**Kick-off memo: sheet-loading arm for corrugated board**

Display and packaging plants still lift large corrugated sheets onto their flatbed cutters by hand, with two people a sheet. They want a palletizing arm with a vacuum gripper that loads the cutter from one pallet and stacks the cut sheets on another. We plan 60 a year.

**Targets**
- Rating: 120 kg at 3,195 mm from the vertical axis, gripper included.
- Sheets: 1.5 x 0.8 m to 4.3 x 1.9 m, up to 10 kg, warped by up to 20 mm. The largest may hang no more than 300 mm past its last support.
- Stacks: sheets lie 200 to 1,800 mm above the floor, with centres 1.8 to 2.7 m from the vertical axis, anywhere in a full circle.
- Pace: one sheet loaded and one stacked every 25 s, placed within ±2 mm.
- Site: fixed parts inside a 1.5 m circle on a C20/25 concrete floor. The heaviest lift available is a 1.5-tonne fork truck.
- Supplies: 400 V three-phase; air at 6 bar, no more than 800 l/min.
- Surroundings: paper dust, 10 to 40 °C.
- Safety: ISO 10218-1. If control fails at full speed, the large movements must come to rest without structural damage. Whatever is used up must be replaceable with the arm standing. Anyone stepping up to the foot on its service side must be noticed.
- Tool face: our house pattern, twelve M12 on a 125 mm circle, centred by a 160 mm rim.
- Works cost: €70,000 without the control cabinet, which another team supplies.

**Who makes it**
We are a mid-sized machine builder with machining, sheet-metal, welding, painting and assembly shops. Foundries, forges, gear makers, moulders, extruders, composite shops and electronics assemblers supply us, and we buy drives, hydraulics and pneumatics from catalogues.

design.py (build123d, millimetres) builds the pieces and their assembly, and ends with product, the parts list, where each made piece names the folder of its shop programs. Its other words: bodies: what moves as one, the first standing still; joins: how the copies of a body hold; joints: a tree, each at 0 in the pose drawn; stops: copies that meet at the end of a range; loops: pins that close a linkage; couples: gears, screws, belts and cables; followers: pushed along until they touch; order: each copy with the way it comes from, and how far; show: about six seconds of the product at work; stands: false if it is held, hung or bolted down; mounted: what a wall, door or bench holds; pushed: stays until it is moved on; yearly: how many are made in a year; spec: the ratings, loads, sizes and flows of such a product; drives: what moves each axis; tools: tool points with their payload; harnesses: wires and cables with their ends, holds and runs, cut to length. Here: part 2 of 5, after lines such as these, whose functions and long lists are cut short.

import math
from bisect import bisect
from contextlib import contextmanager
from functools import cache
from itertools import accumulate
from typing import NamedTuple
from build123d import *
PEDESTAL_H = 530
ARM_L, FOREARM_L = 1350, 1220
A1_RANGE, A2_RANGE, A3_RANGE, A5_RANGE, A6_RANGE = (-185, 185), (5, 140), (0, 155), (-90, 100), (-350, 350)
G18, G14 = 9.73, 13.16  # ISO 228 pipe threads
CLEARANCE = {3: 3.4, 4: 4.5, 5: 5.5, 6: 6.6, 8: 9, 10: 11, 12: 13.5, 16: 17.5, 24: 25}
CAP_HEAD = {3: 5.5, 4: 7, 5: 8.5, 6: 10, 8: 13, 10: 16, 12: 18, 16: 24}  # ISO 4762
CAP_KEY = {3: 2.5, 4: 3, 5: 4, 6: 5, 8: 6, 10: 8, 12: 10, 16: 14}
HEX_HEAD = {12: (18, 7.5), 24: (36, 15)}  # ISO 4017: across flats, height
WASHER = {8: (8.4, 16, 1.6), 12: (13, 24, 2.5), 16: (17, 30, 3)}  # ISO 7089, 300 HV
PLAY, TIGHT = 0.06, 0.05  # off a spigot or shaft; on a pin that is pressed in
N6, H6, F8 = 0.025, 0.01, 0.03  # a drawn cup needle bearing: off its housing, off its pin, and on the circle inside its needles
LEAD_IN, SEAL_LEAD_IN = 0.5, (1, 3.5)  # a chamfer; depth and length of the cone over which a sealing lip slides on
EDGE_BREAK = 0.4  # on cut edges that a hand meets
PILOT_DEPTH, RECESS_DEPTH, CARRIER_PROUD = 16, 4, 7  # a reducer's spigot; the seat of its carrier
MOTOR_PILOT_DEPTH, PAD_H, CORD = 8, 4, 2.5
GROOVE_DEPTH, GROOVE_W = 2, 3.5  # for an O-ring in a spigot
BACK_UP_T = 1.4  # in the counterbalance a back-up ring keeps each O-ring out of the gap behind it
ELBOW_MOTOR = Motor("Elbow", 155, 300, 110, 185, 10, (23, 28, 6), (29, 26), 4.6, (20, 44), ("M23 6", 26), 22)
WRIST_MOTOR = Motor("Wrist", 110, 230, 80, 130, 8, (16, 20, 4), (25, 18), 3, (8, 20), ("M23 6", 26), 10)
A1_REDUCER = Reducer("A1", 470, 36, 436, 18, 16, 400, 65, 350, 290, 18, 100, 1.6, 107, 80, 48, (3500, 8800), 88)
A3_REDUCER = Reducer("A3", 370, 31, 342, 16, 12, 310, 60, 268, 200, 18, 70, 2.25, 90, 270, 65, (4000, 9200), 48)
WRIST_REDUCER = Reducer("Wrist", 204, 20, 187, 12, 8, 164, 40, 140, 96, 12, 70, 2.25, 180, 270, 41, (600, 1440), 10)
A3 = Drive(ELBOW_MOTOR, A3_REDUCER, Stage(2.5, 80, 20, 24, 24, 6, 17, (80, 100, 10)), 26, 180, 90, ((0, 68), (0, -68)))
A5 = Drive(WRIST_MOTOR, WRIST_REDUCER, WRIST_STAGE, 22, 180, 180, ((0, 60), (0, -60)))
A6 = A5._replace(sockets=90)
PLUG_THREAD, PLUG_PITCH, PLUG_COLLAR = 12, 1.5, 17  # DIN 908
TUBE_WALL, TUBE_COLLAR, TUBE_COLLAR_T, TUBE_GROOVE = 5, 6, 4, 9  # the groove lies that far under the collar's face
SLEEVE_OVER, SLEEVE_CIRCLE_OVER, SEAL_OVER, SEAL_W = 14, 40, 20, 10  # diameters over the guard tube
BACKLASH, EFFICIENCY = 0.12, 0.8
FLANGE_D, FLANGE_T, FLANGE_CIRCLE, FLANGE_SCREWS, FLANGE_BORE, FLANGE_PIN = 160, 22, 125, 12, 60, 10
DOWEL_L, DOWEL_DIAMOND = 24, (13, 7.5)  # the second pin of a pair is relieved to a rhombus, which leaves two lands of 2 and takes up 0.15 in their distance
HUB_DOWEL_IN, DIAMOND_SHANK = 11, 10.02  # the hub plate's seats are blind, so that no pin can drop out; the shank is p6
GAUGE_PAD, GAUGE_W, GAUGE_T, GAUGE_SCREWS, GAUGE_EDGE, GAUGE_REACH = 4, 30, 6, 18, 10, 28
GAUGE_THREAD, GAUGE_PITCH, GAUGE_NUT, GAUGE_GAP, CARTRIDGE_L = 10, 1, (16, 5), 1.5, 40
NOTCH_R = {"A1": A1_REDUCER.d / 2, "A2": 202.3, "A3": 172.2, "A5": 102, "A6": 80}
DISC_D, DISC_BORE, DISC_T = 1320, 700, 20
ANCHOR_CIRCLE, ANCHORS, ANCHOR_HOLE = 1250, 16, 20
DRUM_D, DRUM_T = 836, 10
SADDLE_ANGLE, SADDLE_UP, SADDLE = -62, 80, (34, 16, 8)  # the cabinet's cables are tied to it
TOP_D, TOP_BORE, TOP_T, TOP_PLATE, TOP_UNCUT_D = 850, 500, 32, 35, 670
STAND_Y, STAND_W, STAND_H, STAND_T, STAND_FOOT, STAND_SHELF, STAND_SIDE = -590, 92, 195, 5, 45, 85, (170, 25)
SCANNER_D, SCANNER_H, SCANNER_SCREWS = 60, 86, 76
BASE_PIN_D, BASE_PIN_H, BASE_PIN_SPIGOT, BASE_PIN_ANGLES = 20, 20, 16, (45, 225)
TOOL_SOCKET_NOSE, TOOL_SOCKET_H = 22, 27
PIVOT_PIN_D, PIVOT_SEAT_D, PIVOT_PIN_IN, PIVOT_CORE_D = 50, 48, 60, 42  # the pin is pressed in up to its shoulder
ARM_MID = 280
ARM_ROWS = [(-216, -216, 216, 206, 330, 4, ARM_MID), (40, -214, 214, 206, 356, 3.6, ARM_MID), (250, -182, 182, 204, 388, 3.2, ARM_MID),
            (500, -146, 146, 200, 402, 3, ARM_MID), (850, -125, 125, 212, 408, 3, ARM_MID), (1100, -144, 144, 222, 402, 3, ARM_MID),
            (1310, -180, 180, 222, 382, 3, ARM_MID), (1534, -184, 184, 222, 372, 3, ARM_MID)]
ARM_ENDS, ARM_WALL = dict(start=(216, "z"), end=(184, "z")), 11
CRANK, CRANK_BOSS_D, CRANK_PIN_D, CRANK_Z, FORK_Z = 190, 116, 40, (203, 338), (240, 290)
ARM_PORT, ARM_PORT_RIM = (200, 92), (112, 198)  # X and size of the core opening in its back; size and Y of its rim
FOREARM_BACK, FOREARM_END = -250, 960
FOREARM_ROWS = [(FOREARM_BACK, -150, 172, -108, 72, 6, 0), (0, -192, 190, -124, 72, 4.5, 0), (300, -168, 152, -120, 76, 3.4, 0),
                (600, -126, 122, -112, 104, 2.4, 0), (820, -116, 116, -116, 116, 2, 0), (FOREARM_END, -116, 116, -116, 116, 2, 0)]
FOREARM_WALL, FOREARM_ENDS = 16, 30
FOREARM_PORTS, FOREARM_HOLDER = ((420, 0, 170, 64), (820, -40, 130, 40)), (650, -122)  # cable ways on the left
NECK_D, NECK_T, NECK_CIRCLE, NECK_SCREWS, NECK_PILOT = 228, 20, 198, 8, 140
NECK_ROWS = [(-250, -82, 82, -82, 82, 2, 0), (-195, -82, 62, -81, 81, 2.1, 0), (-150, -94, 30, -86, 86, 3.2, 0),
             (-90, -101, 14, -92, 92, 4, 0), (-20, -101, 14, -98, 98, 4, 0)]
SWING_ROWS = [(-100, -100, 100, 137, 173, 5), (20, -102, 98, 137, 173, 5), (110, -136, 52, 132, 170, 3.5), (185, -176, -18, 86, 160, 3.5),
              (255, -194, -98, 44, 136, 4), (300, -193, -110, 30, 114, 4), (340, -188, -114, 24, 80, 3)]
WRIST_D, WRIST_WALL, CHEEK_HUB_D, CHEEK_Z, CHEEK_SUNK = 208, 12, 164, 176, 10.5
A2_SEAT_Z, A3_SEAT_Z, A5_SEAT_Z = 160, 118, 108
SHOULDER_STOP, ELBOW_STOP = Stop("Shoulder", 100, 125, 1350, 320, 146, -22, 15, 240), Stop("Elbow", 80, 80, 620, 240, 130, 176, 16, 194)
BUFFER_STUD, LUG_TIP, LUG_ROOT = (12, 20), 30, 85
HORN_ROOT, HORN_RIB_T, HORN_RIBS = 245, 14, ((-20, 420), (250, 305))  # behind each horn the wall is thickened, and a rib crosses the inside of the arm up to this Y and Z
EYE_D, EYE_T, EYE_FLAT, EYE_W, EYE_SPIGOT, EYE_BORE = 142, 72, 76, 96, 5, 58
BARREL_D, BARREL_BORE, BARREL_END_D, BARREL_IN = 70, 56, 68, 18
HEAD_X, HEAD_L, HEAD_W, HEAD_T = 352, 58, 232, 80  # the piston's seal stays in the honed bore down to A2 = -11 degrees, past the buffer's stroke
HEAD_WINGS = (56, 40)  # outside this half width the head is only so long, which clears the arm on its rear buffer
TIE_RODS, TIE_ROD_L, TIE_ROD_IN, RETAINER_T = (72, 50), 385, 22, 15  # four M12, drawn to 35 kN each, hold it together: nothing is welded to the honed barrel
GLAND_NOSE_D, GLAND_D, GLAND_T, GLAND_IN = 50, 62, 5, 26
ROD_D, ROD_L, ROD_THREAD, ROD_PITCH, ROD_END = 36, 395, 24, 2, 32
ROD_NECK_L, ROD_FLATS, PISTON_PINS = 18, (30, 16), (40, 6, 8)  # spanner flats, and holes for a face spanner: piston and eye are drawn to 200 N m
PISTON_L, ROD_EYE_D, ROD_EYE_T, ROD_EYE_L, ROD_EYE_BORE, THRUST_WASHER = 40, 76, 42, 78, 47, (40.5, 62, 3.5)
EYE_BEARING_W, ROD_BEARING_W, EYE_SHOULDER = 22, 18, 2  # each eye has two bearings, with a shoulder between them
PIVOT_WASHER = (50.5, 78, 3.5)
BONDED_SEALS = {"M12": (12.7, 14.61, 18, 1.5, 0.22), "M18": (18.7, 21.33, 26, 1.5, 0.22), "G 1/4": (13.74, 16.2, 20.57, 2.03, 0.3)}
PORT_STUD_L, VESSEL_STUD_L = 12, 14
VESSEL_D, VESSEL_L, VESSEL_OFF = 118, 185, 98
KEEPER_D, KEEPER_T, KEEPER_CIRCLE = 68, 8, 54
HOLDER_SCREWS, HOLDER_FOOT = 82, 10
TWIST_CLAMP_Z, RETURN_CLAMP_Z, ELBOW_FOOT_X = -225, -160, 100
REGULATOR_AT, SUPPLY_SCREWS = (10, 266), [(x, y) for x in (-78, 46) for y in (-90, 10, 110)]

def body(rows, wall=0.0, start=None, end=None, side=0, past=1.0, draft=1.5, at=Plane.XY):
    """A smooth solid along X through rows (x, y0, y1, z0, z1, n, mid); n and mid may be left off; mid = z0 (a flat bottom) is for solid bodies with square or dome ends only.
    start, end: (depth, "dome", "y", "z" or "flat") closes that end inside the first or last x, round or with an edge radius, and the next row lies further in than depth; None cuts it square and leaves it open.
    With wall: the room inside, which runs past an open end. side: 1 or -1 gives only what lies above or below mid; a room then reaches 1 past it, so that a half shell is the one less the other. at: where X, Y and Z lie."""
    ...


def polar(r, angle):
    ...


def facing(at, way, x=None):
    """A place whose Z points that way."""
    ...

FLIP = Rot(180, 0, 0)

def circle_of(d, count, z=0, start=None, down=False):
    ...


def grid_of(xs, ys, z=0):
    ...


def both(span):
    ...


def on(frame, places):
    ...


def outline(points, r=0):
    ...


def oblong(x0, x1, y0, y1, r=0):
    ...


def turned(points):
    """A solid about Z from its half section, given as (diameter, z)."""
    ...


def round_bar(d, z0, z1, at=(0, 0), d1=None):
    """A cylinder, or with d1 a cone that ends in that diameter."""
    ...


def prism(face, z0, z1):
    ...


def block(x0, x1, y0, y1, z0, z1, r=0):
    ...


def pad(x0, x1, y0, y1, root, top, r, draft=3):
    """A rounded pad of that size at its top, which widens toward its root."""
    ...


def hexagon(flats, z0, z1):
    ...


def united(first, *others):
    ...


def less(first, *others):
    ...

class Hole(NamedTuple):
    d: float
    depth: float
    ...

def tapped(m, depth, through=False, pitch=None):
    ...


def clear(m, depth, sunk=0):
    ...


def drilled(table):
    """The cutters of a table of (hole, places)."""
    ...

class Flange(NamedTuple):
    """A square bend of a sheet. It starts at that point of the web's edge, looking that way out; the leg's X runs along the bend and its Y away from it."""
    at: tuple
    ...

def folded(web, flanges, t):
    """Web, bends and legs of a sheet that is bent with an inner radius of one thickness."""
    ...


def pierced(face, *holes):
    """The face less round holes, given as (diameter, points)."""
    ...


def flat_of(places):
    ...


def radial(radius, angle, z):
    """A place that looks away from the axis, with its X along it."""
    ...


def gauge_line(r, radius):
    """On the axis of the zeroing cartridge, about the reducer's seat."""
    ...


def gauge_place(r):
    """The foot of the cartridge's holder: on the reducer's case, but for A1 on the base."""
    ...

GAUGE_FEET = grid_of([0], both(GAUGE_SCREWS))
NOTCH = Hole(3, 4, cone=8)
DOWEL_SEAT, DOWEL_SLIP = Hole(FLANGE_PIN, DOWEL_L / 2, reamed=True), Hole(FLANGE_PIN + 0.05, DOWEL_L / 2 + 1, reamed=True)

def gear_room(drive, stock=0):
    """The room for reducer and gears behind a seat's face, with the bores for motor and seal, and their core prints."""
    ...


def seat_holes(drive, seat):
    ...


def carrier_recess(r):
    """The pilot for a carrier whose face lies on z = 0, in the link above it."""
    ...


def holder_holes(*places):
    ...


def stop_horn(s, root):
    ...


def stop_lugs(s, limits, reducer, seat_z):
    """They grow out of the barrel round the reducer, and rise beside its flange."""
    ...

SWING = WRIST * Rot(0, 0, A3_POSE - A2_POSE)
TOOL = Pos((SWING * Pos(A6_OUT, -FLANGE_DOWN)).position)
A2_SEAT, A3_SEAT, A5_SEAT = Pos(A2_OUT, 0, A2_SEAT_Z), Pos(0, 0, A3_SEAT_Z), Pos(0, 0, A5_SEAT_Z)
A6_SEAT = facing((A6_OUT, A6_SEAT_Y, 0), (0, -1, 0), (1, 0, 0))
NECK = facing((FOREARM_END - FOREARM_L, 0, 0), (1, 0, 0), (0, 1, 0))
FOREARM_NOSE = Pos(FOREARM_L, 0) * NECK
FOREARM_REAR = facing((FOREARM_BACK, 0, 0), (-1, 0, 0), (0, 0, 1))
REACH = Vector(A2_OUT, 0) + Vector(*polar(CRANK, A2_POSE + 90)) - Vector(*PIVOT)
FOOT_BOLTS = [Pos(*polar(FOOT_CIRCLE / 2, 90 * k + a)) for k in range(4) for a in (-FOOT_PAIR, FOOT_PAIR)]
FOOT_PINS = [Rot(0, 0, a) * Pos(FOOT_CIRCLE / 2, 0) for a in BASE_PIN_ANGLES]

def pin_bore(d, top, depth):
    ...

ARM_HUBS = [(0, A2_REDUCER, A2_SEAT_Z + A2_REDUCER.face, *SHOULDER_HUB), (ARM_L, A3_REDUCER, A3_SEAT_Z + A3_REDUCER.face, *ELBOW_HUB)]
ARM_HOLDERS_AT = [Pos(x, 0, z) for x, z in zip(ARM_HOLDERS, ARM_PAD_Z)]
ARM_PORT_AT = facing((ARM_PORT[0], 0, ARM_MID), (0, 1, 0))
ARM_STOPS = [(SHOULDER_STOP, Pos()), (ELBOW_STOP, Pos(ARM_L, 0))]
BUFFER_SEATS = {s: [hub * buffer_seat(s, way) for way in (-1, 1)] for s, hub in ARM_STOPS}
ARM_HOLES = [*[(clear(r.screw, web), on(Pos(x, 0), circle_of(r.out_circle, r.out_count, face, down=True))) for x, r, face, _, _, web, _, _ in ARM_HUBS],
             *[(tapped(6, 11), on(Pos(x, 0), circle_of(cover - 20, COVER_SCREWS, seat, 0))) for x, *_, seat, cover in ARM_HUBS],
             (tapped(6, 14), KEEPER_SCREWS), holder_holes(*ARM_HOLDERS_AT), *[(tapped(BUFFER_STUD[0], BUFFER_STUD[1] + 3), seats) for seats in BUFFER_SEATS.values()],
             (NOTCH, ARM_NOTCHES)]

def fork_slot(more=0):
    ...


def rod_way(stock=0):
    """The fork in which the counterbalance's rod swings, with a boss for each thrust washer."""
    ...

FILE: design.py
@cache
def arm_skin(stock=0):
    hubs = []
    for x, _, face, d, _, _, seat, cover in ARM_HUBS:
        rim = face - RECESS_DEPTH
        hubs.append(Pos(x, 0) * turned([(0, rim - stock), (d, rim - stock), (d, face), (d + 4, ARM_MID - 8), (cover + 10, ARM_MID - 8), (cover + 4, seat + stock), (0, seat + stock)]))
    low, high = CRANK_Z
    with BuildPart() as lug:
        add(turned([(0, low), (CRANK_BOSS_D, low), (CRANK_BOSS_D + 6, ARM_MID), (CRANK_BOSS_D, high - 3), (0, high - 3)]))
        fillet([lug.edges().filter_by(GeomType.CIRCLE).sort_by(Axis.Z)[k] for k in (0, -1)], 18)
        add(round_bar(KEEPER_D + 18, ARM_MID, high + 3, d1=KEEPER_D + 15))
    pads = [p * pad(-17, 17, -52, 52, -60, stock, 10, 8) for p in ARM_HOLDERS_AT]
    with BuildPart() as bead:
        add(round_bar(ARM_PORT_RIM[0], 140, ARM_PORT_RIM[1]))
        fillet(bead.edges().sort_by(Axis.Z)[-1], 6)
    return united(body(ARM_ROWS, **ARM_ENDS), *hubs, ARM_PORT_AT * bead.part, Pos(0, CRANK) * lug.part, *pads, *[hub * stop_horn(s, ARM_MID) for s, hub in ARM_STOPS])


def arm_openings():
    return [*[round_bar(bore, ARM_MID, 430, (x, 0), bore - 4) for x, _, _, _, bore, *_ in ARM_HUBS], ARM_PORT_AT * round_bar(ARM_PORT[1], 120, 250),
            round_bar(FLANGE_BORE, 120, 200, (ARM_L, 0), FLANGE_BORE + 3)]


@cache
def arm_room(stock=0):
    walls, bores = [fork_slot(ARM_WALL), round_bar(CRANK_BOSS_D - 24, 190, 400, (0, CRANK))], []
    for x, r, face, d, bore, web, seat, cover in ARM_HUBS:
        floor, inner = face + web + PAD_H, r.out_circle - CAP_HEAD[r.screw] - 4
        walls += [round_bar(cover + 26, seat - 18, 420, (x, 0)), round_bar(d - 6, face, floor, (x, 0))]
        bores.append(Pos(x, 0) * turned([(0, face + 12), (inner - 40, face + 12), (inner, face + web), *[(inner + 2, face + web + stock)] * bool(stock), (bore - 4, face + web + stock), (bore - 2, face + web - 2), (bore + 20, face + web - 2),
                                         (d - 30, floor + 8), (d - 28, ARM_MID + 2), (0, ARM_MID + 2)]))
    walls += [p * block(-17, 17, -52, 52, -22, 5, 8) for p in ARM_HOLDERS_AT]
    for (s, hub), (y, z) in zip(ARM_STOPS, HORN_RIBS):
        x = sum(p.position.X for p in BUFFER_SEATS[s]) / 2
        walls += [hub * round_bar(s.d + 40, 190, HORN_ROOT, polar(s.r, s.heading)), Pos(x, 0) * block(*both(HORN_RIB_T), -250, y, 190, z)]
    return united(less(body(ARM_ROWS, ARM_WALL, **ARM_ENDS), *walls), less(bores[0], *walls[:2]), bores[1], *arm_openings())


def make_upper_arm():
    with BuildPart() as arm:
        add(arm_skin())
        add([arm_room(), rod_way()], mode=Mode.SUBTRACT)
        add([Pos(x, 0, face) * carrier_recess(r) for x, r, face, *_ in ARM_HUBS], mode=Mode.SUBTRACT)
        add([round_bar(cover + 8, seat, 430, (x, 0)) for x, *_, seat, cover in ARM_HUBS], mode=Mode.SUBTRACT)
        add(on(Pos(0, CRANK), [round_bar(KEEPER_D + 8, CRANK_Z[1], 400), pin_bore(CRANK_PIN_D, CRANK_Z[1], CRANK_Z[1] - CRANK_Z[0] + 10)]), mode=Mode.SUBTRACT)
        add(drilled(ARM_HOLES), mode=Mode.SUBTRACT)
    return arm.part


# ---------------------------------------------------------------- Forearm
ELBOW_FOOT_AT = A3_SEAT * Pos(ELBOW_FOOT_X, 0, -A3.depth) * FLIP
FOREARM_HOLDER_AT = Pos(FOREARM_HOLDER[0], 0, FOREARM_HOLDER[1]) * FLIP
ELBOW_PAD = (-205, 118, -80, 80)
NECK_DOWEL = Pos(NECK_CIRCLE / 2, 0)  # sets the wrist level
FOREARM_HOLES = [*seat_holes(A3, A3_SEAT), holder_holes(ELBOW_FOOT_AT, FOREARM_HOLDER_AT), (DOWEL_SEAT, [FOREARM_NOSE * NECK_DOWEL]),
                 (tapped(12, 26), on(FOREARM_NOSE, circle_of(NECK_CIRCLE, NECK_SCREWS))), (tapped(10, 20), [FOREARM_REAR * Pos(*p) for p in SUPPLY_SCREWS])]


@cache
def forearm_skin(stock=0):
    beam = body(FOREARM_ROWS)
    ends = [Solid.extrude(end, end.normal_at() * stock) for end in beam.faces().filter_by(GeomType.PLANE) if stock]
    barrel = turned([(0, 2), (A3_REDUCER.d + 4, 2), (A3_REDUCER.d, A3_SEAT_Z - 4), (A3_REDUCER.d, A3_SEAT_Z + stock), (0, A3_SEAT_Z + stock)])
    lugs = stop_lugs(ELBOW_STOP, A3_RANGE, A3_REDUCER, A3_SEAT_Z)
    return united(beam, *ends, barrel, *lugs, FOREARM_HOLDER_AT * pad(-17, 17, -52, 52, -50, stock, 8, 8))


def forearm_openings(stock=0):
    ports = [pad(x - length / 2, x + length / 2, y - w / 2, y + w / 2, -60, -160, w / 2 - 2, 2) for x, y, length, w in FOREARM_PORTS]
    return [pad(-222, 165, -104, 104, -50, -170, 26, 1.5), *ports, FOREARM_NOSE * round_bar(NECK_PILOT - 2 * stock, -FOREARM_ENDS - 10, 60)]


@cache
def forearm_room(stock=0):
    hollow = body(FOREARM_ROWS, FOREARM_WALL) & block(FOREARM_BACK + FOREARM_ENDS, FOREARM_END - FOREARM_ENDS - 4, -300, 300, -300, 300)
    walls = on(A3_SEAT, [round_bar(A3_REDUCER.d - 26, 0, PAD_H - A3.depth), block(*ELBOW_PAD, -A3.depth - stock, 2 - A3.room, 12),
                         round_bar(ELBOW_MOTOR.pilot + 22, 0, -A3.room, A3.motor_at)])
    return united(less(hollow, *walls, FOREARM_HOLDER_AT * block(-17, 17, -52, 52, -28, 0, 8)), *forearm_openings(stock), *on(A3_SEAT, gear_room(A3, stock)))


def make_forearm():
    with BuildPart() as forearm:
        add(forearm_skin())
        add(forearm_room(), mode=Mode.SUBTRACT)
        add(FOREARM_NOSE * pin_bore(NECK_PILOT, 0, 5), mode=Mode.SUBTRACT)
        add(drilled(FOREARM_HOLES), mode=Mode.SUBTRACT)
    return forearm.part


# ---------------------------------------------------------------- Wrist
NECK_SPIGOT, NECK_BORE, NECK_ROOT, WRIST_RELIEF = 6, 116, 172, -178
NECK_PLANE = Plane((0, 0, 0), (1, 0, 0), (0, 1, 0))
WRIST_HOLES = [*seat_holes(A5, A5_SEAT), (clear(12, NECK_T), on(NECK, circle_of(NECK_CIRCLE, NECK_SCREWS, down=True))),
               (DOWEL_SLIP._replace(depth=NECK_T, through=True), [NECK * NECK_DOWEL * FLIP])]
CHEEK_FACE = A5_SEAT_Z + WRIST_REDUCER.face
SWING_PADS = [(-157, -57), (-40, -57), (-12, -71), (12, -71), (84, -38), (84, 38), (12, 71), (-12, 71), (-40, 57), (-157, 57)]  # about the A6 seat
HOSE_FEET = [Pos(72, y, -A6.depth) * FLIP for y in both(50)]
CHEEK_SCREWS, CHEEK_NOTCH = circle_of(WRIST_REDUCER.out_circle, WRIST_REDUCER.out_count, CHEEK_Z), A5_SEAT * gauge_line(WRIST_REDUCER, NOTCH_R["A5"])
SWING_HOLES = [*seat_holes(A6, A6_SEAT), (tapped(6, 14), on(A6_SEAT, HOSE_FEET)),
               (Hole(CLEARANCE[8], CHEEK_Z - CHEEK_FACE, through=True, seat=(WASHER[8][1] + 1.5, CHEEK_SUNK)), CHEEK_SCREWS), (NOTCH, [CHEEK_NOTCH])]


@cache
def wrist_skin(stock=0):
    face = A5_SEAT_Z - A5.depth - stock
    neck = body(NECK_ROWS, at=NECK_PLANE) - Location(Plane.XZ) * block(WRIST_RELIEF, 100, -150, face, -150, 150)
    spigot = [(0, -NECK_SPIGOT - stock), (NECK_PILOT - PLAY + 2 * stock, -NECK_SPIGOT - stock), (NECK_PILOT - PLAY + 2 * stock, -stock)]
    flange = NECK * turned([*spigot, (NECK_D, -stock), (NECK_D, NECK_T + stock), *[(NECK_ROOT + 1, NECK_T + stock)] * bool(stock), (NECK_ROOT, NECK_T), (150, NECK_T + 12), (0, NECK_T + 12)])
    return united(neck, flange, round_bar(WRIST_D, face, A5_SEAT_Z + stock))


def wrist_room(stock=0):
    walls = [round_bar(WRIST_D - 16, -150, 150), round_bar(WRIST_MOTOR.pilot + 2 * WRIST_WALL, -150, 150, A5.motor_at), NECK * round_bar(NECK_D, -50, NECK_T),
             block(WRIST_RELIEF - WRIST_WALL, 100, -150, 150, -150, A5_SEAT_Z - A5.room)]
    return [united(*on(A5_SEAT, gear_room(A5, stock))), united(less(body(NECK_ROWS, WRIST_WALL, at=NECK_PLANE), *walls), NECK * round_bar(NECK_BORE, -50, NECK_T + 5))]


def make_wrist_housing():
    with BuildPart() as housing:
        add(wrist_skin())
        add(wrist_room(), mode=Mode.SUBTRACT)
        add(drilled(WRIST_HOLES), mode=Mode.SUBTRACT)
    return housing.part


@cache
def swing_skin(stock=0):
    deck = -A6.depth
    barrel = turned([(0, stock), (WRIST_D, stock), (WRIST_D, -4), (WRIST_D + 4, deck + 8), (WRIST_D - 6, deck + PAD_H), (0, deck + PAD_H)])
    pads = prism(outline(SWING_PADS, 8), deck - stock, deck + 10)
    head = on(A6_SEAT, [barrel, pad(-158, -40, -59, 59, deck + PAD_H, -30, 12, 2), pads])
    relief = A6_SEAT * prism(Face(outline(SWING_PADS, 8).outer_wire().offset_2d(11)), deck - 30, deck + 2)
    land = CHEEK_NOTCH * round_bar(22, -22, 0, d1=16)
    return united(less(body(SWING_ROWS, start=(100, "z")), relief), *head, land, round_bar(CHEEK_HUB_D, CHEEK_FACE - RECESS_DEPTH - stock, CHEEK_Z + stock))


def swing_room(stock=0):
    hollow = less(body(SWING_ROWS, WRIST_WALL, start=(100, "z")), block(-120, 135, -250, 150, 0, 200), A6_SEAT * round_bar(WRIST_D - 16, 10, -200))
    window = block(148, 192, -124, -66, 78, 128, 18)  # carries the hollow's core
    return [united(*on(A6_SEAT, gear_room(A6, stock))), united(hollow, window), round_bar(FLANGE_BORE, 110, 200)]


def make_swing_body():
    with BuildPart() as swing:
        add(swing_skin())
        add(swing_room(), mode=Mode.SUBTRACT)
        add(Pos(0, 0, CHEEK_FACE) * carrier_recess(WRIST_REDUCER), mode=Mode.SUBTRACT)
        add(drilled(SWING_HOLES), mode=Mode.SUBTRACT)
    return swing.part


# ---------------------------------------------------------------- Cycloidal reducers, about their seat's face. Their inside is drawn without teeth and pins
class Works(NamedTuple):
    race: float
    ring: float
    plate: float
    sun: float
    crank_circle: float
    crank: float
    post: float
    disc: float
    throw: float = 1


def works_of(r):
    race, sun, plate = r.carrier - 8, r.tube + SLEEVE_OVER if r.tube else 46, r.sunk // 3
    return Works(race, (r.carrier + r.spigot) / 2, plate, sun, (sun + race) / 2, (race - sun) // 7, (race - sun) // 4, (r.sunk - plate) / 2)


def cord_groove(spigot, way):
    """A face groove round a spigot; it squeezes its O-ring by a fifth."""
    return [(spigot + 3, 0), (spigot + 3, 0.8 * CORD * way), (spigot + 10, 0.8 * CORD * way), (spigot + 10, 0)]


def ring(bore, d, z0, z1):
    return turned([(bore, z0), (d, z0), (d, z1), (bore, z1)])


def drain_place(r):
    """Its way leads in just behind the output seal: the lowest place of the oil, whether the axis stands or lies."""
    return radial(r.d / 2 - 1, r.drain, r.flange - 9.5)


def case_holes(r):
    zeroing = (NOTCH, [gauge_line(r, NOTCH_R["A1"])]) if r is A1_REDUCER else (tapped(5, 10), on(gauge_place(r), GAUGE_FEET))
    return [(clear(r.screw, r.flange, r.screw + 1), circle_of(r.circle, r.count, r.flange)), zeroing,
            (tapped(PLUG_THREAD, 13, pitch=PLUG_PITCH), [drain_place(r)]), (Hole(8, (r.d - works_of(r).ring) / 2, through=True), [drain_place(r)])]


def carrier_holes(r):
    return [(tapped(r.screw, 2 * r.screw - 1), circle_of(r.out_circle, r.out_count, r.face))]


GAUGE_HOLDER = outline([(-8, -GAUGE_W / 2), (8, -GAUGE_W / 2), (GAUGE_REACH + 9, -9), (GAUGE_REACH + 9, 9), (8, GAUGE_W / 2), (-8, GAUGE_W / 2)], 3)
GAUGE_HOLES = [(clear(5, GAUGE_T), on(Pos(0, 0, GAUGE_T), GAUGE_FEET)), (tapped(GAUGE_THREAD, GAUGE_T, True, GAUGE_PITCH), [Pos(GAUGE_REACH, 0, GAUGE_T)])]


def make_gauge_holder():
    return make_plate(GAUGE_HOLDER, GAUGE_T, GAUGE_HOLES)


def make_cartridge():
    """Its pin lies drawn back, until the gauge is screwed on in place of the cap."""
    return make_hex_stud(GAUGE_THREAD, CARTRIDGE_L, 8, 4, (8, 8))


def wheel_place(drive):
    return Pos(0, 0, -drive.reducer.sunk - drive.stage.gap) * FLIP


def wheel_screws(drive, z=0):
    return circle_of(drive.reducer.tube + SLEEVE_CIRCLE_OVER, 6, z)


def sleeve_holes(drive):
    return [(tapped(drive.stage.screw, 8, True), on(wheel_place(drive), wheel_screws(drive)))] if drive.stage else []


def spline_points(motor, less_by=0):
    minor, major, width = (v - less_by for v in motor.spline)
    root, tip = (math.degrees(math.asin(width / d)) for d in (minor, major))
    return [polar(d / 2, 60 * k + a) for k in range(6) for d, a in ((minor, -root), (major, -tip), (major, tip), (minor, root), (minor, 30))]


def make_reducer_case(r):
    w = works_of(r)
    with BuildPart() as case:
        add(turned([(w.ring, -r.sunk), (r.spigot - 4, -r.sunk), (r.spigot - 4, -PILOT_DEPTH), (r.spigot - PLAY, 3 - PILOT_DEPTH), (r.spigot - PLAY, 0), *cord_groove(r.spigot, 1), (r.d, 0),
                    (r.d, r.flange - 1), (r.d - 2, r.flange), (w.ring, r.flange), (w.ring, 0), (w.ring - 4, 0), (w.ring - 4, w.plate - r.sunk), (w.ring, w.plate - r.sunk)]))
        if r is not A1_REDUCER:
            add(gauge_place(r) * block(-9, 9, *both(GAUGE_W), -GAUGE_PAD - 4, 0))
        add([*drilled(case_holes(r)), drain_place(r) * round_bar(PLUG_COLLAR + 0.5, 0, 2)], mode=Mode.SUBTRACT)
    return case.part


def sleeve_bearings(drive):
    """Where the bearings of the sun's sleeve begin: one in each plate of the carrier."""
    r = drive.reducer
    return (works_of(r).plate - r.sunk - drive.stage.bearing[2], 0) if drive.stage else ()


def make_reducer_carrier(drive):
    r, w = drive.reducer, works_of(drive.reducer)
    collar, floor = r.tube + 2 * TUBE_COLLAR + 0.5, r.face - TUBE_COLLAR_T
    bore = [(collar, r.face), (collar, floor), (r.tube + 0.1, floor), (r.tube + 0.1, 0)] if r.tube else [(0, r.face), (0, 0)]
    with BuildPart() as carrier:
        add(turned([(w.race, 0), (w.race, w.plate - 3), (r.carrier - PLAY, w.plate - 3), (r.carrier - PLAY, r.face - LEAD_IN), (r.carrier - 2 * LEAD_IN, r.face), *bore]))
        add([p * round_bar(w.post, w.plate - r.sunk, 0) for p in circle_of(w.crank_circle, 3)])
        add(turned([(w.sun + 1, -r.sunk), (r.carrier, -r.sunk), (r.carrier, 3 - r.sunk), (w.race, 3 - r.sunk), (w.race, w.plate - r.sunk), (w.sun + 1, w.plate - r.sunk)]))
        for z in sleeve_bearings(drive):
            add(round_bar(drive.stage.bearing[1], z, z + drive.stage.bearing[2]), mode=Mode.SUBTRACT)
        add([p * round_bar(w.crank, -r.sunk, 5) for p in circle_of(w.crank_circle, 3, start=0)], mode=Mode.SUBTRACT)
        add(drilled(carrier_holes(r)), mode=Mode.SUBTRACT)
    return carrier.part


def make_bearing(bore, d, width):
    land = (d - bore) / 4
    with BuildPart() as bearing:
        add(ring(bore, d, 0, width))
        add([ring(bore + land, d - land, z, z + 1) for z in (0, width - 1)], mode=Mode.SUBTRACT)
    return bearing.part


def make_main_bearing(r):
    w = works_of(r)
    return make_bearing(w.race + PLAY, w.ring, w.plate - 3 - PLAY)


def make_lip_seal(shaft, d, width):
    with BuildPart() as seal:
        add(turned([(shaft + 3, 0), (d - 1, 0), (d, 1), (d, width), (d - 3, width), (d - 3, 2), (shaft + 5, 2), (shaft + 4, width - 2), (shaft - 1.6, width - 2), (shaft - 1.6, width - 3)]))
    return seal.part


def make_output_seal(r):
    return make_lip_seal(r.carrier, works_of(r).ring, 8)


def make_cycloid_disc(r):
    w = works_of(r)
    with BuildPart() as disc:
        with BuildSketch():
            Circle(w.ring / 2 - 2.3 - w.throw)
            Circle(w.sun / 2 + 2 * w.throw, mode=Mode.SUBTRACT)
            with PolarLocations(w.crank_circle / 2, 3):
                Circle(w.crank / 2 + 2 * w.throw, mode=Mode.SUBTRACT)
            with PolarLocations(w.crank_circle / 2, 3, 60):
                Circle(w.post / 2 + w.throw + 0.5, mode=Mode.SUBTRACT)
        extrude(amount=w.disc - 0.5)
    return disc.part


def make_crankshaft(r):
    w = works_of(r)
    with BuildPart() as crank:
        add(round_bar(w.crank - PLAY, -r.sunk - 1, 5))
        add(round_bar(w.crank_circle - w.sun - 0.6, -r.sunk - 10, -r.sunk - 1))  # its planet gear
        add([round_bar(w.crank + 4 * w.throw - PLAY, -w.disc * (k + 1), -w.disc * k, (x, 0)) for k, x in enumerate((w.throw, -w.throw))])
    return crank.part

def make_sun_gear(drive):
    r, w = drive.reducer, works_of(drive.reducer)
    with BuildPart() as sun:
        if drive.stage:
            seat, flange = -r.sunk - drive.stage.gap, r.tube + SLEEVE_CIRCLE_OVER + 16
            (bore, _, width), (rear, front) = drive.stage.bearing, sleeve_bearings(drive)
            add(turned([(r.tube + 2, seat - 8), (w.sun - PLAY, seat - 8), (w.sun - PLAY, seat), (flange, seat), (flange, seat + 8), (w.sun, seat + 8), (w.sun, rear - PLAY),
                        (bore - PLAY, rear - PLAY), (bore - PLAY, front + width - 0.5), (r.tube + 2, front + width - 0.5)]))
            add(ring(bore - 1, w.sun, rear + width + PLAY, front - PLAY))  # the spacer between its bearings
            add(drilled(sleeve_holes(drive)), mode=Mode.SUBTRACT)
        else:
            span = drive.motor.shaft[0] - drive.depth, sum(drive.motor.shaft) - drive.depth
            add(round_bar(w.sun, *span))
            add(prism(outline(spline_points(drive.motor)), *span), mode=Mode.SUBTRACT)
    return sun.part


# ---------------------------------------------------------------- Servo motors: flange on z = 0
MOTOR_CAP, MOTOR_SHIELD, MOTOR_SOCKET_D = 38, 12, 26


def motor_flange(m):
    return m.screw + 5


def motor_journal(m):
    return m.spline[1] + 8


def motor_socket(m, side):
    """The mouth of the power socket (1) or of the resolver's (-1)."""
    return facing((0.25 * m.side, side * 0.3 * m.side, MOTOR_CAP / 2 - m.length), (1, 0, 0))


def make_motor_housing(m):
    rear, journal, corner = MOTOR_CAP - m.length, motor_journal(m), m.circle - CAP_HEAD[m.screw] - 6
    with BuildPart() as housing:
        with BuildSketch():
            RectangleRounded(m.side, m.side, m.screw + 1)
        extrude(amount=-motor_flange(m))
        for z0, z1, waist in ((-5, rear * 0.2, 0), (-5, rear, 5), (rear * 0.7, rear, 0)):  # drive end shield, stator pack, brake end shield
            with BuildSketch(Plane.XY.offset(z0)):
                Rectangle(m.side - waist, m.side - waist)
                Rectangle(corner - waist, corner - waist, rotation=45, mode=Mode.INTERSECT)
            extrude(amount=z1 - z0)
        add([turned([(0, 0), (m.pilot - PLAY, 0), (m.pilot - PLAY, 4), (m.pilot - 2, 5), (0, 5)]), round_bar(0.5 * m.side, rear, -m.length, d1=0.46 * m.side)])
        for side in (1, -1):
            y = motor_socket(m, side).position.Y
            add([motor_socket(m, side) * round_bar(m.plug[1] if side > 0 else MOTOR_SOCKET_D, 0, -0.25 * m.side), block(-14, 14, y - 14, y + 14, rear, 4 - m.length, 5)])
        add(turned(cord_groove(m.pilot, -1)), mode=Mode.SUBTRACT)
        inside = [(journal + 1, 5), (journal + 1, -6), (journal + 24, -6), (journal + 24, -6 - MOTOR_SHIELD), (0.8 * m.side, -6 - MOTOR_SHIELD), (0.8 * m.side, rear + MOTOR_SHIELD),
                  (journal + 24, rear + MOTOR_SHIELD), (journal + 24, rear), (journal + 14, rear), (journal + 14, 5 - m.length)]
        add(turned([(0, 5), *inside, (0, 5 - m.length)]), mode=Mode.SUBTRACT)
        add(drilled([(clear(m.screw, motor_flange(m)), circle_of(m.circle, 4))]), mode=Mode.SUBTRACT)
    return housing.part


def shaft_holes(m):
    return [(tapped(m.screw - 2, 24), [Pos(0, 0, sum(m.shaft) - 0.5)])]


def make_motor_rotor(m):
    with BuildPart() as rotor:
        add([round_bar(motor_journal(m) - PLAY, 10 - m.length, m.shaft[0]), round_bar(0.5 * m.side - 2, -0.55 * m.length, -28)])
        add(prism(outline(spline_points(m, PLAY)), m.shaft[0], sum(m.shaft) - 0.5))
        add(drilled(shaft_holes(m)), mode=Mode.SUBTRACT)
    return rotor.part


def make_motor_stator(m):
    with BuildPart() as stator:
        add(ring(0.5 * m.side, 0.8 * m.side, -0.55 * m.length, -28))
        add(ring(0.56 * m.side, 0.74 * m.side, -0.55 * m.length - 7, -21))  # end windings
    return stator.part


def make_motor_brake(m):
    rear = MOTOR_CAP + MOTOR_SHIELD - m.length
    with BuildPart() as brake:
        add(ring(motor_journal(m) + 1, 0.72 * m.side, rear, rear + 0.11 * m.length))
        add(ring(0.6 * m.side, 0.72 * m.side, rear + 0.07 * m.length, rear + 0.09 * m.length), mode=Mode.SUBTRACT)
    return brake.part


def make_motor_resolver(m):
    with BuildPart() as resolver:
        add(ring(motor_journal(m) + 1, motor_journal(m) + 14, 12 - m.length, 30 - m.length))
    return resolver.part


def make_motor_bearing(m):
    return make_bearing(motor_journal(m), motor_journal(m) + 24, MOTOR_SHIELD)


# ---------------------------------------------------------------- Spur stages and guard tubes
class Round(NamedTuple):
    """A turned piece: outside and bore as (diameter, z), both from the top down."""
    outside: list
    bore: list = ()

    def solid(self):
        return turned([*self.outside, *(self.bore[::-1] or [(0, self.outside[-1][1]), (0, self.outside[0][1])])])


def eased(d, top, bottom, way=1, c=LEAD_IN):
    """A diameter with a chamfer at each end; way is -1 for a bore."""
    return [(d - 2 * c * way, top), (d, top - c), (d, bottom + c), (d - 2 * c * way, bottom)]


def coned(d, end, way):
    """The end of a shaft over which a sealing lip slides on, from its tip; way 1 if the shaft lies above it."""
    return [(d - 2 * SEAL_LEAD_IN[0], end), (d, end + way * SEAL_LEAD_IN[1])]


def gear_face(module, teeth):
    pitch, pressure = module * teeth / 2, math.radians(20)
    base, root, tip = pitch * math.cos(pressure), pitch - 1.25 * module, pitch + module + 0.2
    involute = lambda a: math.tan(a) - a
    half = lambda r: math.degrees((math.pi * module / 2 - BACKLASH) / 2 / pitch + involute(pressure) - involute(math.acos(min(base / r, 1))))
    start = max(base, root)
    edges = []
    for k in range(teeth):
        at = lambda r, side: polar(r, 360 * k / teeth + side * half(r))
        for side in (-1, 1):
            edges.append(Edge.make_three_point_arc(at(start, side), at((start + tip) / 2, side), at(tip, side)))
            edges += [Edge.make_line(at(root, side), at(start, side))] if start > root else []
        edges += [Edge.make_line(at(tip, -1), at(tip, 1)), Edge.make_line(at(root, 1), polar(root, 360 * (k + 1) / teeth - half(root)))]
    return Face(Wire(edges))


def wheel_blank(drive):
    s = drive.stage
    return Round(eased(s.module * (s.wheel + 2), s.width, 0), eased(drive.reducer.tube + SLEEVE_OVER, s.width, 0, -1))


def wheel_holes(drive):
    s = drive.stage
    return [(clear(s.screw, s.width, s.width - s.grip), wheel_screws(drive, s.width))]


def make_wheel(drive):
    s = drive.stage
    with BuildPart() as wheel:
        add(wheel_blank(drive).solid())
        add(prism(gear_face(s.module, s.wheel), -1, s.width + 1), mode=Mode.INTERSECT)
        add(drilled(wheel_holes(drive)), mode=Mode.SUBTRACT)
    return wheel.part


def pinion_blank(drive):
    s, width, bore = drive.stage, drive.motor.shaft[1], drive.motor.spline[0] - 1
    return Round(eased(s.module * (s.pinion + 2), width, 0), [(bore, width), (bore, 0)])


def make_pinion(drive):
    s, width = drive.stage, drive.motor.shaft[1]
    with BuildPart() as pinion:
        add(pinion_blank(drive).solid())
        add(prism(gear_face(s.module, s.pinion), -1, width + 1), mode=Mode.INTERSECT)
        add(prism(outline(spline_points(drive.motor)), 0, width), mode=Mode.SUBTRACT)
    return pinion.part


def guard_tube(drive):
    r = drive.reducer
    collar, floor = r.tube + 2 * TUBE_COLLAR, r.face - TUBE_COLLAR_T
    return Round([*eased(collar, r.face, floor)[:2], (collar, floor), (r.tube, floor), (r.tube, 1.5 - drive.depth), (r.tube - 3, -drive.depth)], eased(r.tube - 2 * TUBE_WALL, r.face, -drive.depth, -1, 1.5))


def cord_seat(d, top, back_up=0):
    """An O-ring's groove in a spigot: bottom, mouth, from, to."""
    return d - 2 * GROOVE_DEPTH, d, top - GROOVE_W - back_up, top


def make_round(shape, holes=(), grooves=()):
    with BuildPart() as piece:
        add(shape.solid())
        for bottom, mouth, z0, z1 in grooves:
            add(ring(bottom, mouth + math.copysign(1, mouth - bottom), z0, z1), mode=Mode.SUBTRACT)
        if holes:
            add(drilled(holes), mode=Mode.SUBTRACT)
    return piece.part


def tube_groove(drive):
    """Its O-ring keeps the oil from running out through the carrier."""
    return cord_seat(drive.reducer.tube, drive.reducer.face - TUBE_GROOVE)


def make_guard_tube(drive):
    return make_round(guard_tube(drive), grooves=[tube_groove(drive)])


FLANGE_TOP = FLANGE_T + RECESS_DEPTH
FLANGE_PIN_AT = Pos(FLANGE_CIRCLE / 2, 0)
TOOL_FLANGE = Round(eased(FLANGE_D - PLAY, FLANGE_TOP, 0, c=1), [*eased(WRIST_REDUCER.carrier, FLANGE_TOP, 0, -1)[:2], (WRIST_REDUCER.carrier, FLANGE_T), *eased(FLANGE_BORE, FLANGE_T, 0, -1)])
FLANGE_HOLES = [(clear(8, FLANGE_T, 9), circle_of(WRIST_REDUCER.out_circle, WRIST_REDUCER.out_count, start=0, down=True)),
                (tapped(12, FLANGE_T, True), circle_of(FLANGE_CIRCLE, FLANGE_SCREWS, down=True)), (DOWEL_SEAT, [FLANGE_PIN_AT * FLIP]),
                (NOTCH, [TOOL.inverse() * SWING * A6_SEAT * gauge_line(WRIST_REDUCER, NOTCH_R["A6"])])]


def make_tool_flange():
    return make_round(TOOL_FLANGE, FLANGE_HOLES)


# ---------------------------------------------------------------- Counterbalance: 149 bar on the rod side with the arm upright, 196 bar and 5.3 kN m with it down, 272 bar after a fast stroke at 55 C
ALONG = facing((0, 0, 0), (1, 0, 0), (0, 1, 0))
ROD_FROM = REACH.length - ROD_EYE_L - ROD_L
CUP_SEAL_D, CUP_SEAL_W, WIPER_D, WIPER_W, GALLERY_Z = 46, 7, 44, 4, 25
SEAL_LIP_D, SEAL_LIP_Z = 44, 2 - GLAND_IN  # the rod seal snaps in over this lip, and the oil presses it against the far shoulder
BARREL_L = HEAD_X + BARREL_IN - EYE_FLAT
BARREL = Round([*eased(BARREL_END_D - PLAY, BARREL_L, 0)[:2], (BARREL_END_D - PLAY, BARREL_L - BARREL_IN - 1), (BARREL_D, BARREL_L - BARREL_IN - 2), *eased(BARREL_D, 0, 0)[2:]],
               [(BARREL_BORE + 2, BARREL_L), (BARREL_BORE, BARREL_L - 3), *eased(BARREL_BORE, 0, 0, -1)[2:]])
BARREL_GROOVE = cord_seat(BARREL_END_D, BARREL_L - 5, BACK_UP_T)
BARREL_HOLES = [(Hole(4, 8, through=True), [facing((-BARREL_D / 2, 0, EYE_SPIGOT + 3), (-1, 0, 0))])]  # vents the room behind the piston
TIES = grid_of(*map(both, TIE_RODS))
GALLERY_ENDS = [facing((x, 0, GALLERY_Z), (x, 0, 0)) for x in both(HEAD_W)]
VESSEL_PORTS = [Pos(x, 0) * FLIP for x in both(2 * VESSEL_OFF)]
GAUGE_PORT = facing((66, HEAD_T / 2, GALLERY_Z), (0, 1, 0))
HEAD_HOLES = [(tapped(PLUG_THREAD, 13, pitch=PLUG_PITCH), GALLERY_ENDS), (Hole(8.5, (HEAD_W - BARREL_BORE) / 2, through=True), GALLERY_ENDS), (tapped(18, 18.5, pitch=1.5), VESSEL_PORTS),
              (tapped(G14, 15), [GAUGE_PORT]), (Hole(5, HEAD_T / 2 - 1, through=True), [GAUGE_PORT]), (Hole(13, HEAD_L, through=True), on(Pos(0, 0, HEAD_L), TIES))]
GLAND = Round([*eased(GLAND_NOSE_D, RETAINER_T, 0)[:2], (GLAND_NOSE_D, 0), *eased(GLAND_D - 0.2, 0, 0)[:2], (GLAND_D - 0.2, -GLAND_T), (BARREL_BORE - PLAY, -GLAND_T), *eased(BARREL_BORE - PLAY, 0, -GLAND_IN)[2:]],
              [*eased(ROD_D + 4, RETAINER_T, 0, -1)[:2], (ROD_D + 4, RETAINER_T - 3), *eased(ROD_D, RETAINER_T - 3, 0, -1)[:2], (ROD_D, SEAL_LIP_Z + 1), (SEAL_LIP_D, SEAL_LIP_Z + 1), *eased(SEAL_LIP_D, 0, -GLAND_IN, -1)[2:]])
GLAND_GROOVES = [cord_seat(BARREL_BORE, -8, BACK_UP_T), (CUP_SEAL_D, ROD_D, SEAL_LIP_Z, SEAL_LIP_Z + CUP_SEAL_W + 1), (WIPER_D, ROD_D, RETAINER_T - 2 - WIPER_W, RETAINER_T - 2)]
RETAINER = pierced(oblong(*both(EYE_W), *both(HEAD_T - 4), 10), (GLAND_NOSE_D + 0.6, [(0, 0)]))
RETAINER_HOLES = [(clear(12, RETAINER_T), on(Pos(0, 0, RETAINER_T), TIES))]
RELIEF_D, RELIEF_W, PISTON_SEAT_D, PISTON_SEAT_L = 21, 5, 26, 12


def rod_stud(start, end):
    """Relief and thread, from the shoulder out."""
    return [(RELIEF_D, start), (RELIEF_D, start + RELIEF_W), (ROD_THREAD, start + RELIEF_W), (ROD_THREAD, end - 1.5), (RELIEF_D, end)]


EYE_STUD, PISTON_STUD = rod_stud(0, ROD_END), [(PISTON_SEAT_D - PLAY, 0), (PISTON_SEAT_D - PLAY, PISTON_SEAT_L - 1), *rod_stud(PISTON_SEAT_L - 1, PISTON_L - 1)]
ROD_NECK = [*eased(ROD_D - PLAY - 2 * SEAL_LEAD_IN[0], ROD_L, 0)[:2], *coned(ROD_D - PLAY, ROD_L - ROD_NECK_L, -1)]  # the flats lie under the seals' lips
ROD = Round([*[(d, ROD_L + z) for d, z in EYE_STUD[::-1]], *ROD_NECK, *eased(ROD_D - PLAY, ROD_L, 0, c=1)[2:], *[(d, -z) for d, z in PISTON_STUD]])
ROD_GROOVE = cord_seat(PISTON_SEAT_D, -3, BACK_UP_T)
PISTON, PISTON_GROOVE = Round(eased(BARREL_BORE - 0.1, 0, -PISTON_L, c=1)), (CUP_SEAL_D, BARREL_BORE, -17 - CUP_SEAL_W, -16)
PISTON_HOLES = [(tapped(ROD_THREAD, PISTON_L, True, ROD_PITCH), [Pos()]), (Hole(*PISTON_PINS[1:]), circle_of(PISTON_PINS[0], 2, -PISTON_L, down=True))]
REAR_NIPPLE, ROD_NIPPLE = (facing((*polar(d / 2, angle), 0), (*polar(1, angle), 0)) for d, angle in ((EYE_D, 90), (ROD_EYE_D, 120)))
EYE_FOOT = Pos(EYE_FLAT, 0) * ALONG
REAR_EYE_HOLES = [(tapped(6, 8), [REAR_NIPPLE]), (Hole(4, (EYE_D - EYE_BORE) / 2 + EYE_SHOULDER, through=True), [REAR_NIPPLE]), (tapped(12, TIE_ROD_IN + 3), on(EYE_FOOT, TIES))]
ROD_EYE_HOLES = [(tapped(ROD_THREAD, ROD_END + 4, pitch=ROD_PITCH), [facing((-ROD_EYE_L, 0, 0), (-1, 0, 0))]),
                 (tapped(6, 7), [ROD_NIPPLE]), (Hole(3, (ROD_EYE_D - ROD_EYE_BORE) / 2 + EYE_SHOULDER, through=True), [ROD_NIPPLE])]
PIVOT_PIN_OUT = EYE_T + 1 + PIVOT_WASHER[2]
PIVOT_PIN = Round([*coned(PIVOT_PIN_D - H6, PIVOT_PIN_OUT, -1), (PIVOT_PIN_D - H6, 0), (PIVOT_SEAT_D + TIGHT, 0), *eased(PIVOT_SEAT_D + TIGHT, 0, -PIVOT_PIN_IN, c=1)[2:]])
PIVOT_PIN_HOLES = [(tapped(12, 28), [Pos(0, 0, PIVOT_PIN_OUT)])]
CRANK_PIN_L = CRANK_Z[1] - CRANK_Z[0] - 2
CRANK_PIN = Round([*eased(KEEPER_D, KEEPER_T, 0), (CRANK_PIN_D - H6, 0), *coned(CRANK_PIN_D - H6, -CRANK_PIN_L, 1)[::-1]])
CRANK_PIN_HOLES = [(clear(6, KEEPER_T), circle_of(KEEPER_CIRCLE, 2, KEEPER_T, 0))]
PIVOT_CAP_T = 6
PIVOT_CAP = pierced(Face(Wire.make_circle(42)), (CLEARANCE[12], [(0, 0)]))


def eye_face(d, shank, width):
    with BuildSketch() as eye:
        Circle(d / 2)
        with Locations((shank / 2, 0)):
            Rectangle(abs(shank), width)
        fillet([v for v in eye.vertices() if abs(abs(v.Y) - width / 2) < 0.01 and abs(v.X) < abs(shank) - 1], 14)
    return eye.face()


def make_eye(d, shank, width, t, bore, seat, holes, *cuts):
    with BuildPart() as eye:
        extrude(eye_face(d, shank, width), t / 2, both=True)
        Cylinder(round(bore) / 2 - EYE_SHOULDER, t, mode=Mode.SUBTRACT)
        add([*[side * pin_bore(bore, t / 2, seat) for side in (Pos(), FLIP)], *cuts], mode=Mode.SUBTRACT)
        add(drilled(holes), mode=Mode.SUBTRACT)
    return eye.part


REAR_EYE = (EYE_D, EYE_FLAT + EYE_SPIGOT, EYE_W, EYE_T, EYE_BORE - N6, EYE_BEARING_W + LEAD_IN, REAR_EYE_HOLES)
ROD_EYE = (ROD_EYE_D, -ROD_EYE_L, ROD_EYE_T, ROD_EYE_T, ROD_EYE_BORE - N6, ROD_BEARING_W + LEAD_IN, ROD_EYE_HOLES)


def make_rear_eye():
    return make_eye(*REAR_EYE, EYE_FOOT * ring(BARREL_BORE - PLAY, EYE_D, 0, EYE_SPIGOT))  # leaves the spigot that centres the barrel


def make_rod_eye():
    return make_eye(*ROD_EYE)


def make_cylinder_barrel():
    return make_round(BARREL, BARREL_HOLES, [BARREL_GROOVE])


def make_cylinder_head():
    with BuildPart() as head:
        with BuildSketch():
            RectangleRounded(HEAD_W, HEAD_T, 20)
        extrude(amount=HEAD_L)
        add([block(x, 3 * x, *both(HEAD_W), HEAD_WINGS[1], HEAD_L) for x in both(2 * HEAD_WINGS[0])], mode=Mode.SUBTRACT)
        add([pin_bore(GLAND_D, HEAD_L, GLAND_T), pin_bore(BARREL_BORE, HEAD_L - GLAND_T, HEAD_L)], mode=Mode.SUBTRACT)
        add(on(FLIP, [pin_bore(BARREL_END_D, 0, BARREL_IN), pin_bore(BARREL_BORE, -BARREL_IN, 2)]), mode=Mode.SUBTRACT)
        add(drilled(HEAD_HOLES), mode=Mode.SUBTRACT)
    return head.part


def make_rod_gland():
    return make_round(GLAND, grooves=GLAND_GROOVES)


def make_gland_retainer():
    return make_plate(RETAINER, RETAINER_T, RETAINER_HOLES)


def make_piston_rod():
    flats, length = ROD_FLATS
    with BuildPart() as rod:
        add(make_round(ROD, grooves=[ROD_GROOVE]))
        add([block(*both(ROD_D), y, 2 * y, ROD_L - length, ROD_L) for y in both(flats)], mode=Mode.SUBTRACT)
    return rod.part


def make_piston():
    with BuildPart() as piston:
        add(make_round(PISTON, PISTON_HOLES, [PISTON_GROOVE]))
        add(pin_bore(PISTON_SEAT_D, 0, PISTON_SEAT_L), mode=Mode.SUBTRACT)
    return piston.part


def make_pivot_pin():
    return make_round(PIVOT_PIN, PIVOT_PIN_HOLES)


def make_crank_pin():
    return make_round(CRANK_PIN, CRANK_PIN_HOLES)


def rims(plate, levels):
    """The outer edges of a flat plate's faces at these heights."""
    return [edge for z in levels for face in plate.faces().filter_by(Axis.Z) if abs(face.center().Z - z) < EDGE_BREAK for edge in face.outer_wire().edges()]


def make_plate(face, t, holes=(), flanges=(), broken=()):
    with BuildPart() as plate:
        add(folded(face, flanges, t))
        if broken:
            chamfer(rims(plate, broken), EDGE_BREAK)
        if holes:
            add(drilled(holes), mode=Mode.SUBTRACT)
    return plate.part


def make_pivot_cap():
    return make_plate(PIVOT_CAP, PIVOT_CAP_T)


def make_cup_seal(bore, d):
    """Drawn free; its groove squeezes it by a sixth."""
    with BuildPart() as seal:
        add(turned([(bore - 1, 0), (d + 1, 0), (d + 1, CUP_SEAL_W), (d - 3, CUP_SEAL_W), ((d + bore) / 2, 3), (bore + 3, CUP_SEAL_W), (bore - 1, CUP_SEAL_W)]))
    return seal.part


def make_wiper():
    with BuildPart() as wiper:
        add(turned([(ROD_D + 1, 0), (WIPER_D + 0.8, 0), (WIPER_D + 0.8, WIPER_W), (ROD_D + 3.6, WIPER_W), (ROD_D + 1, WIPER_W + 3), (ROD_D - 0.8, WIPER_W + 3), (ROD_D + 1, WIPER_W - 1)]))
    return wiper.part


def make_bonded_ring(thread):
    _, web, d, t, _ = BONDED_SEALS[thread]
    return make_washer(web, d, t)


def make_bonded_lip(thread):
    """Drawn free."""
    bore, web, _, t, proud = BONDED_SEALS[thread]
    side = [(bore, 0.3 * t), (0.75 * bore + 0.25 * web, -proud), ((bore + web) / 2, -proud), (web - 0.02, 0)]
    with BuildPart() as lip:
        add(turned(side + [(d, t - z) for d, z in reversed(side)]))
    return lip.part


def make_accumulator():
    with BuildPart() as vessel:
        add(round_bar(VESSEL_D, 26, VESSEL_L - 12))
        fillet(vessel.edges().filter_by(GeomType.CIRCLE), 50)
        add([hexagon(36, 0, 30), round_bar(18, -VESSEL_STUD_L, 0), round_bar(30, VESSEL_L - 14, VESSEL_L)])
        with Locations((0, 0, 100)):
            Sphere(VESSEL_D / 2 - 4, mode=Mode.SUBTRACT)
        add(round_bar(9, -VESSEL_STUD_L, 60), mode=Mode.SUBTRACT)
    return vessel.part


def make_pressure_gauge():
    with BuildPart() as gauge:
        add([round_bar(G14, -PORT_STUD_L, 0), hexagon(22, 0, 10), round_bar(63, 10, 38)])
        add(round_bar(57, 36, 38), mode=Mode.SUBTRACT)
    return gauge.part


# ---------------------------------------------------------------- Standard parts
def make_cap_screw(m, length):
    with BuildPart() as screw:
        add(turned([(0, -length), (m - 1.2, -length), (m, 0.6 - length), (m, 0), (CAP_HEAD[m], 0), (CAP_HEAD[m], 0.9 * m), (CAP_HEAD[m] - 0.2 * m, m), (0, m)]))
        add(hexagon(CAP_KEY[m], 0.45 * m, m), mode=Mode.SUBTRACT)
    return screw.part


def make_hex_stud(d, length, flats, head, top=(), bore=0):
    """A thread under a hexagon; top: diameter and height of what stands on it."""
    with BuildPart() as part:
        add([round_bar(d, -length, 0), hexagon(flats, 0, head), *([round_bar(top[0], head, head + top[1])] if top else [])])
        if bore:
            Cylinder(bore / 2, 200, mode=Mode.SUBTRACT)
    return part.part


def make_tool_socket():
    return make_hex_stud(BULKHEAD, 14, 26, 5, (TOOL_SOCKET_NOSE, TOOL_SOCKET_H - 5))


def make_socket_cap():
    bore, d = TOOL_SOCKET_NOSE - 0.9, TOOL_SOCKET_NOSE + 3
    with BuildPart() as cap:
        add(turned([(0, 0), (bore, 0), (bore, -11), (bore + 1, -12), (d, -12), (d, 1), (d - 2, 2), (0, 2)]))
    return cap.part


def make_hex_bolt(m, length):
    return make_hex_stud(m, length, *HEX_HEAD[m])


def make_grease_nipple():
    return make_hex_stud(6, 5, 7, 3, (6, 6))


def make_nut(d, flats, height):
    with BuildPart() as nut:
        add(hexagon(flats, 0, height))
        add(round_bar(d, 0, height), mode=Mode.SUBTRACT)
    return nut.part


def make_washer(bore, d, t):
    return make_round(Round([(d, t), (d, 0)], [(bore, t), (bore, 0)]))


def make_shaft_washer(m):
    return make_washer(CLEARANCE[m.screw - 2], m.spline[1] + 6, 3)


def make_o_ring(bore):
    with BuildPart() as cord:
        Torus((bore + CORD) / 2, CORD / 2)
    return cord.part


def make_back_up_ring(bore):
    return make_washer(bore, bore + 2 * GROOVE_DEPTH, BACK_UP_T)


def make_oil_plug():
    with BuildPart() as plug:
        add([round_bar(PLUG_THREAD, -10, 0), round_bar(PLUG_COLLAR, 0, 4)])
        add(hexagon(6, -3, 4), mode=Mode.SUBTRACT)
    return plug.part


def make_buffer(s):
    with BuildPart() as buffer:
        add([round_bar(s.d, 0, s.length), round_bar(BUFFER_STUD[0], -BUFFER_STUD[1], 0)])
        fillet(buffer.edges().sort_by(Axis.Z)[-1], 10)
    return buffer.part


def make_pin(d, z0, z1):
    return make_round(Round(eased(d, z1, z0, c=1)))


def make_diamond_dowel():
    x, y = (span / 2 for span in DOWEL_DIAMOND)
    with BuildPart() as pin:
        add(make_round(Round([*eased(FLANGE_PIN, DOWEL_L, 0, c=1)[:2], (FLANGE_PIN, HUB_DOWEL_IN), (DIAMOND_SHANK, HUB_DOWEL_IN - 1), *eased(DIAMOND_SHANK, DOWEL_L, 0, c=1)[2:]])))
        with BuildSketch(Plane.XY.offset(HUB_DOWEL_IN)):
            Circle(FLANGE_PIN)
            Polygon((x, 0), (0, y), (-x, 0), (0, -y), mode=Mode.SUBTRACT)
        extrude(amount=DOWEL_L, mode=Mode.SUBTRACT)
    return pin.part


def make_locating_pin(flats=0):
    spigot = BASE_PIN_SPIGOT - PLAY
    with BuildPart() as pin:
        add(Round([*eased(BASE_PIN_D - PLAY, BASE_PIN_H, 0), (spigot, 0), *eased(spigot, 0, -10)[2:]], [(CLEARANCE[8], BASE_PIN_H), (CLEARANCE[8], -10)]).solid())
        if flats:
            add([block(x, 2 * x, *both(BASE_PIN_D), 0, BASE_PIN_H) for x in both(flats)], mode=Mode.SUBTRACT)
    return pin.part


def make_holder(bore, height):
    with BuildPart() as holder:
        with BuildSketch(Plane.YZ):
            with Locations((0, height)):
                Circle(bore / 2 + 8)
            Rectangle(bore - 4, height, align=(Align.CENTER, Align.MIN))
            Rectangle(HOLDER_SCREWS + 16, HOLDER_FOOT, align=(Align.CENTER, Align.MIN))
            with Locations((0, height)):
                Circle(bore / 2, mode=Mode.SUBTRACT)
        extrude(amount=12, both=True)
        add(drilled([(clear(6, HOLDER_FOOT), grid_of([0], both(HOLDER_SCREWS), HOLDER_FOOT))]), mode=Mode.SUBTRACT)
    return holder.part


# ---------------------------------------------------------------- Pedestal
def disc_face(d, bore):
    return pierced(Face(Wire.make_circle(d / 2)), (bore, [(0, 0)]))


STAND = facing((0, STAND_Y, DISC_T), (0, -1, 0), (1, 0, 0))
STAND_FEET = grid_of(both(STAND_W - 30), [STAND_Y - STAND_FOOT + 14], DISC_T)
SCANNER = Pos(0, STAND_Y + STAND_SHELF / 2, DISC_T + STAND_H)
SCANNER_PORT = facing((0, SCANNER_D / 2 + 6, 20), (0, 1, 0))
FLOOR_DISC = pierced(disc_face(DISC_D, DISC_BORE), (ANCHOR_HOLE, flat_of(circle_of(ANCHOR_CIRCLE, ANCHORS))))
DISC_HOLES = [(tapped(8, DISC_T, True), STAND_FEET)]
DRUM_H = PEDESTAL_H - TOP_T - DISC_T
SADDLE_AT = radial(DRUM_D / 2, SADDLE_ANGLE, SADDLE_UP) * Rot(0, 0, -35)
DRUM_HOLES = [(tapped(5, DRUM_T, True), [SADDLE_AT])]
TOP_HOLES = [(tapped(24, TOP_T, True), FOOT_BOLTS), (Hole(BASE_PIN_SPIGOT, 11, reamed=True), FOOT_PINS), (tapped(8, TOP_T, True), FOOT_PINS)]
STAND_FLAT = STAND_W - 4 * STAND_T
STAND_WEB = oblong(*both(STAND_FLAT), 2 * STAND_T, STAND_H - 2 * STAND_T)
STAND_FLANGES = [Flange((0, 2 * STAND_T), -90, True, STAND_FLAT, pierced(oblong(*both(STAND_W), 0, STAND_FOOT - 2 * STAND_T), (9, [(x, STAND_FOOT - 14 - 2 * STAND_T) for x in both(STAND_W - 30)]))),
                 Flange((0, STAND_H - 2 * STAND_T), 90, False, STAND_FLAT, oblong(*both(STAND_W), 0, STAND_SHELF - STAND_T)),
                 *[Flange((x, STAND_H / 2), out, False, STAND_SIDE[0], oblong(*both(STAND_SIDE[0]), 0, STAND_SIDE[1])) for x, out in zip(both(STAND_FLAT), (180, 0))]]
STAND_HOLES = [(tapped(5, STAND_T, True), on(STAND.inverse() * SCANNER, grid_of(both(SCANNER_SCREWS), [0])))]


def make_floor_disc():
    return make_plate(FLOOR_DISC, DISC_T, DISC_HOLES, broken=[DISC_T])


def make_pedestal_drum():
    with BuildPart() as drum:
        add(ring(DRUM_D - 2 * DRUM_T, DRUM_D, 0, DRUM_H))
        add(drilled(DRUM_HOLES), mode=Mode.SUBTRACT)
    return drum.part


def make_tie_saddle():
    length, width, height = SADDLE
    with BuildPart() as saddle:
        add(block(*both(width), *both(length), 0, height, 3))
        add([block(*both(width), y - 3, y + 3, 3, height - 2) for y in both(length - 14)], mode=Mode.SUBTRACT)
        add(drilled([(clear(5, height, 5), [Pos(0, 0, height)])]), mode=Mode.SUBTRACT)
    return saddle.part
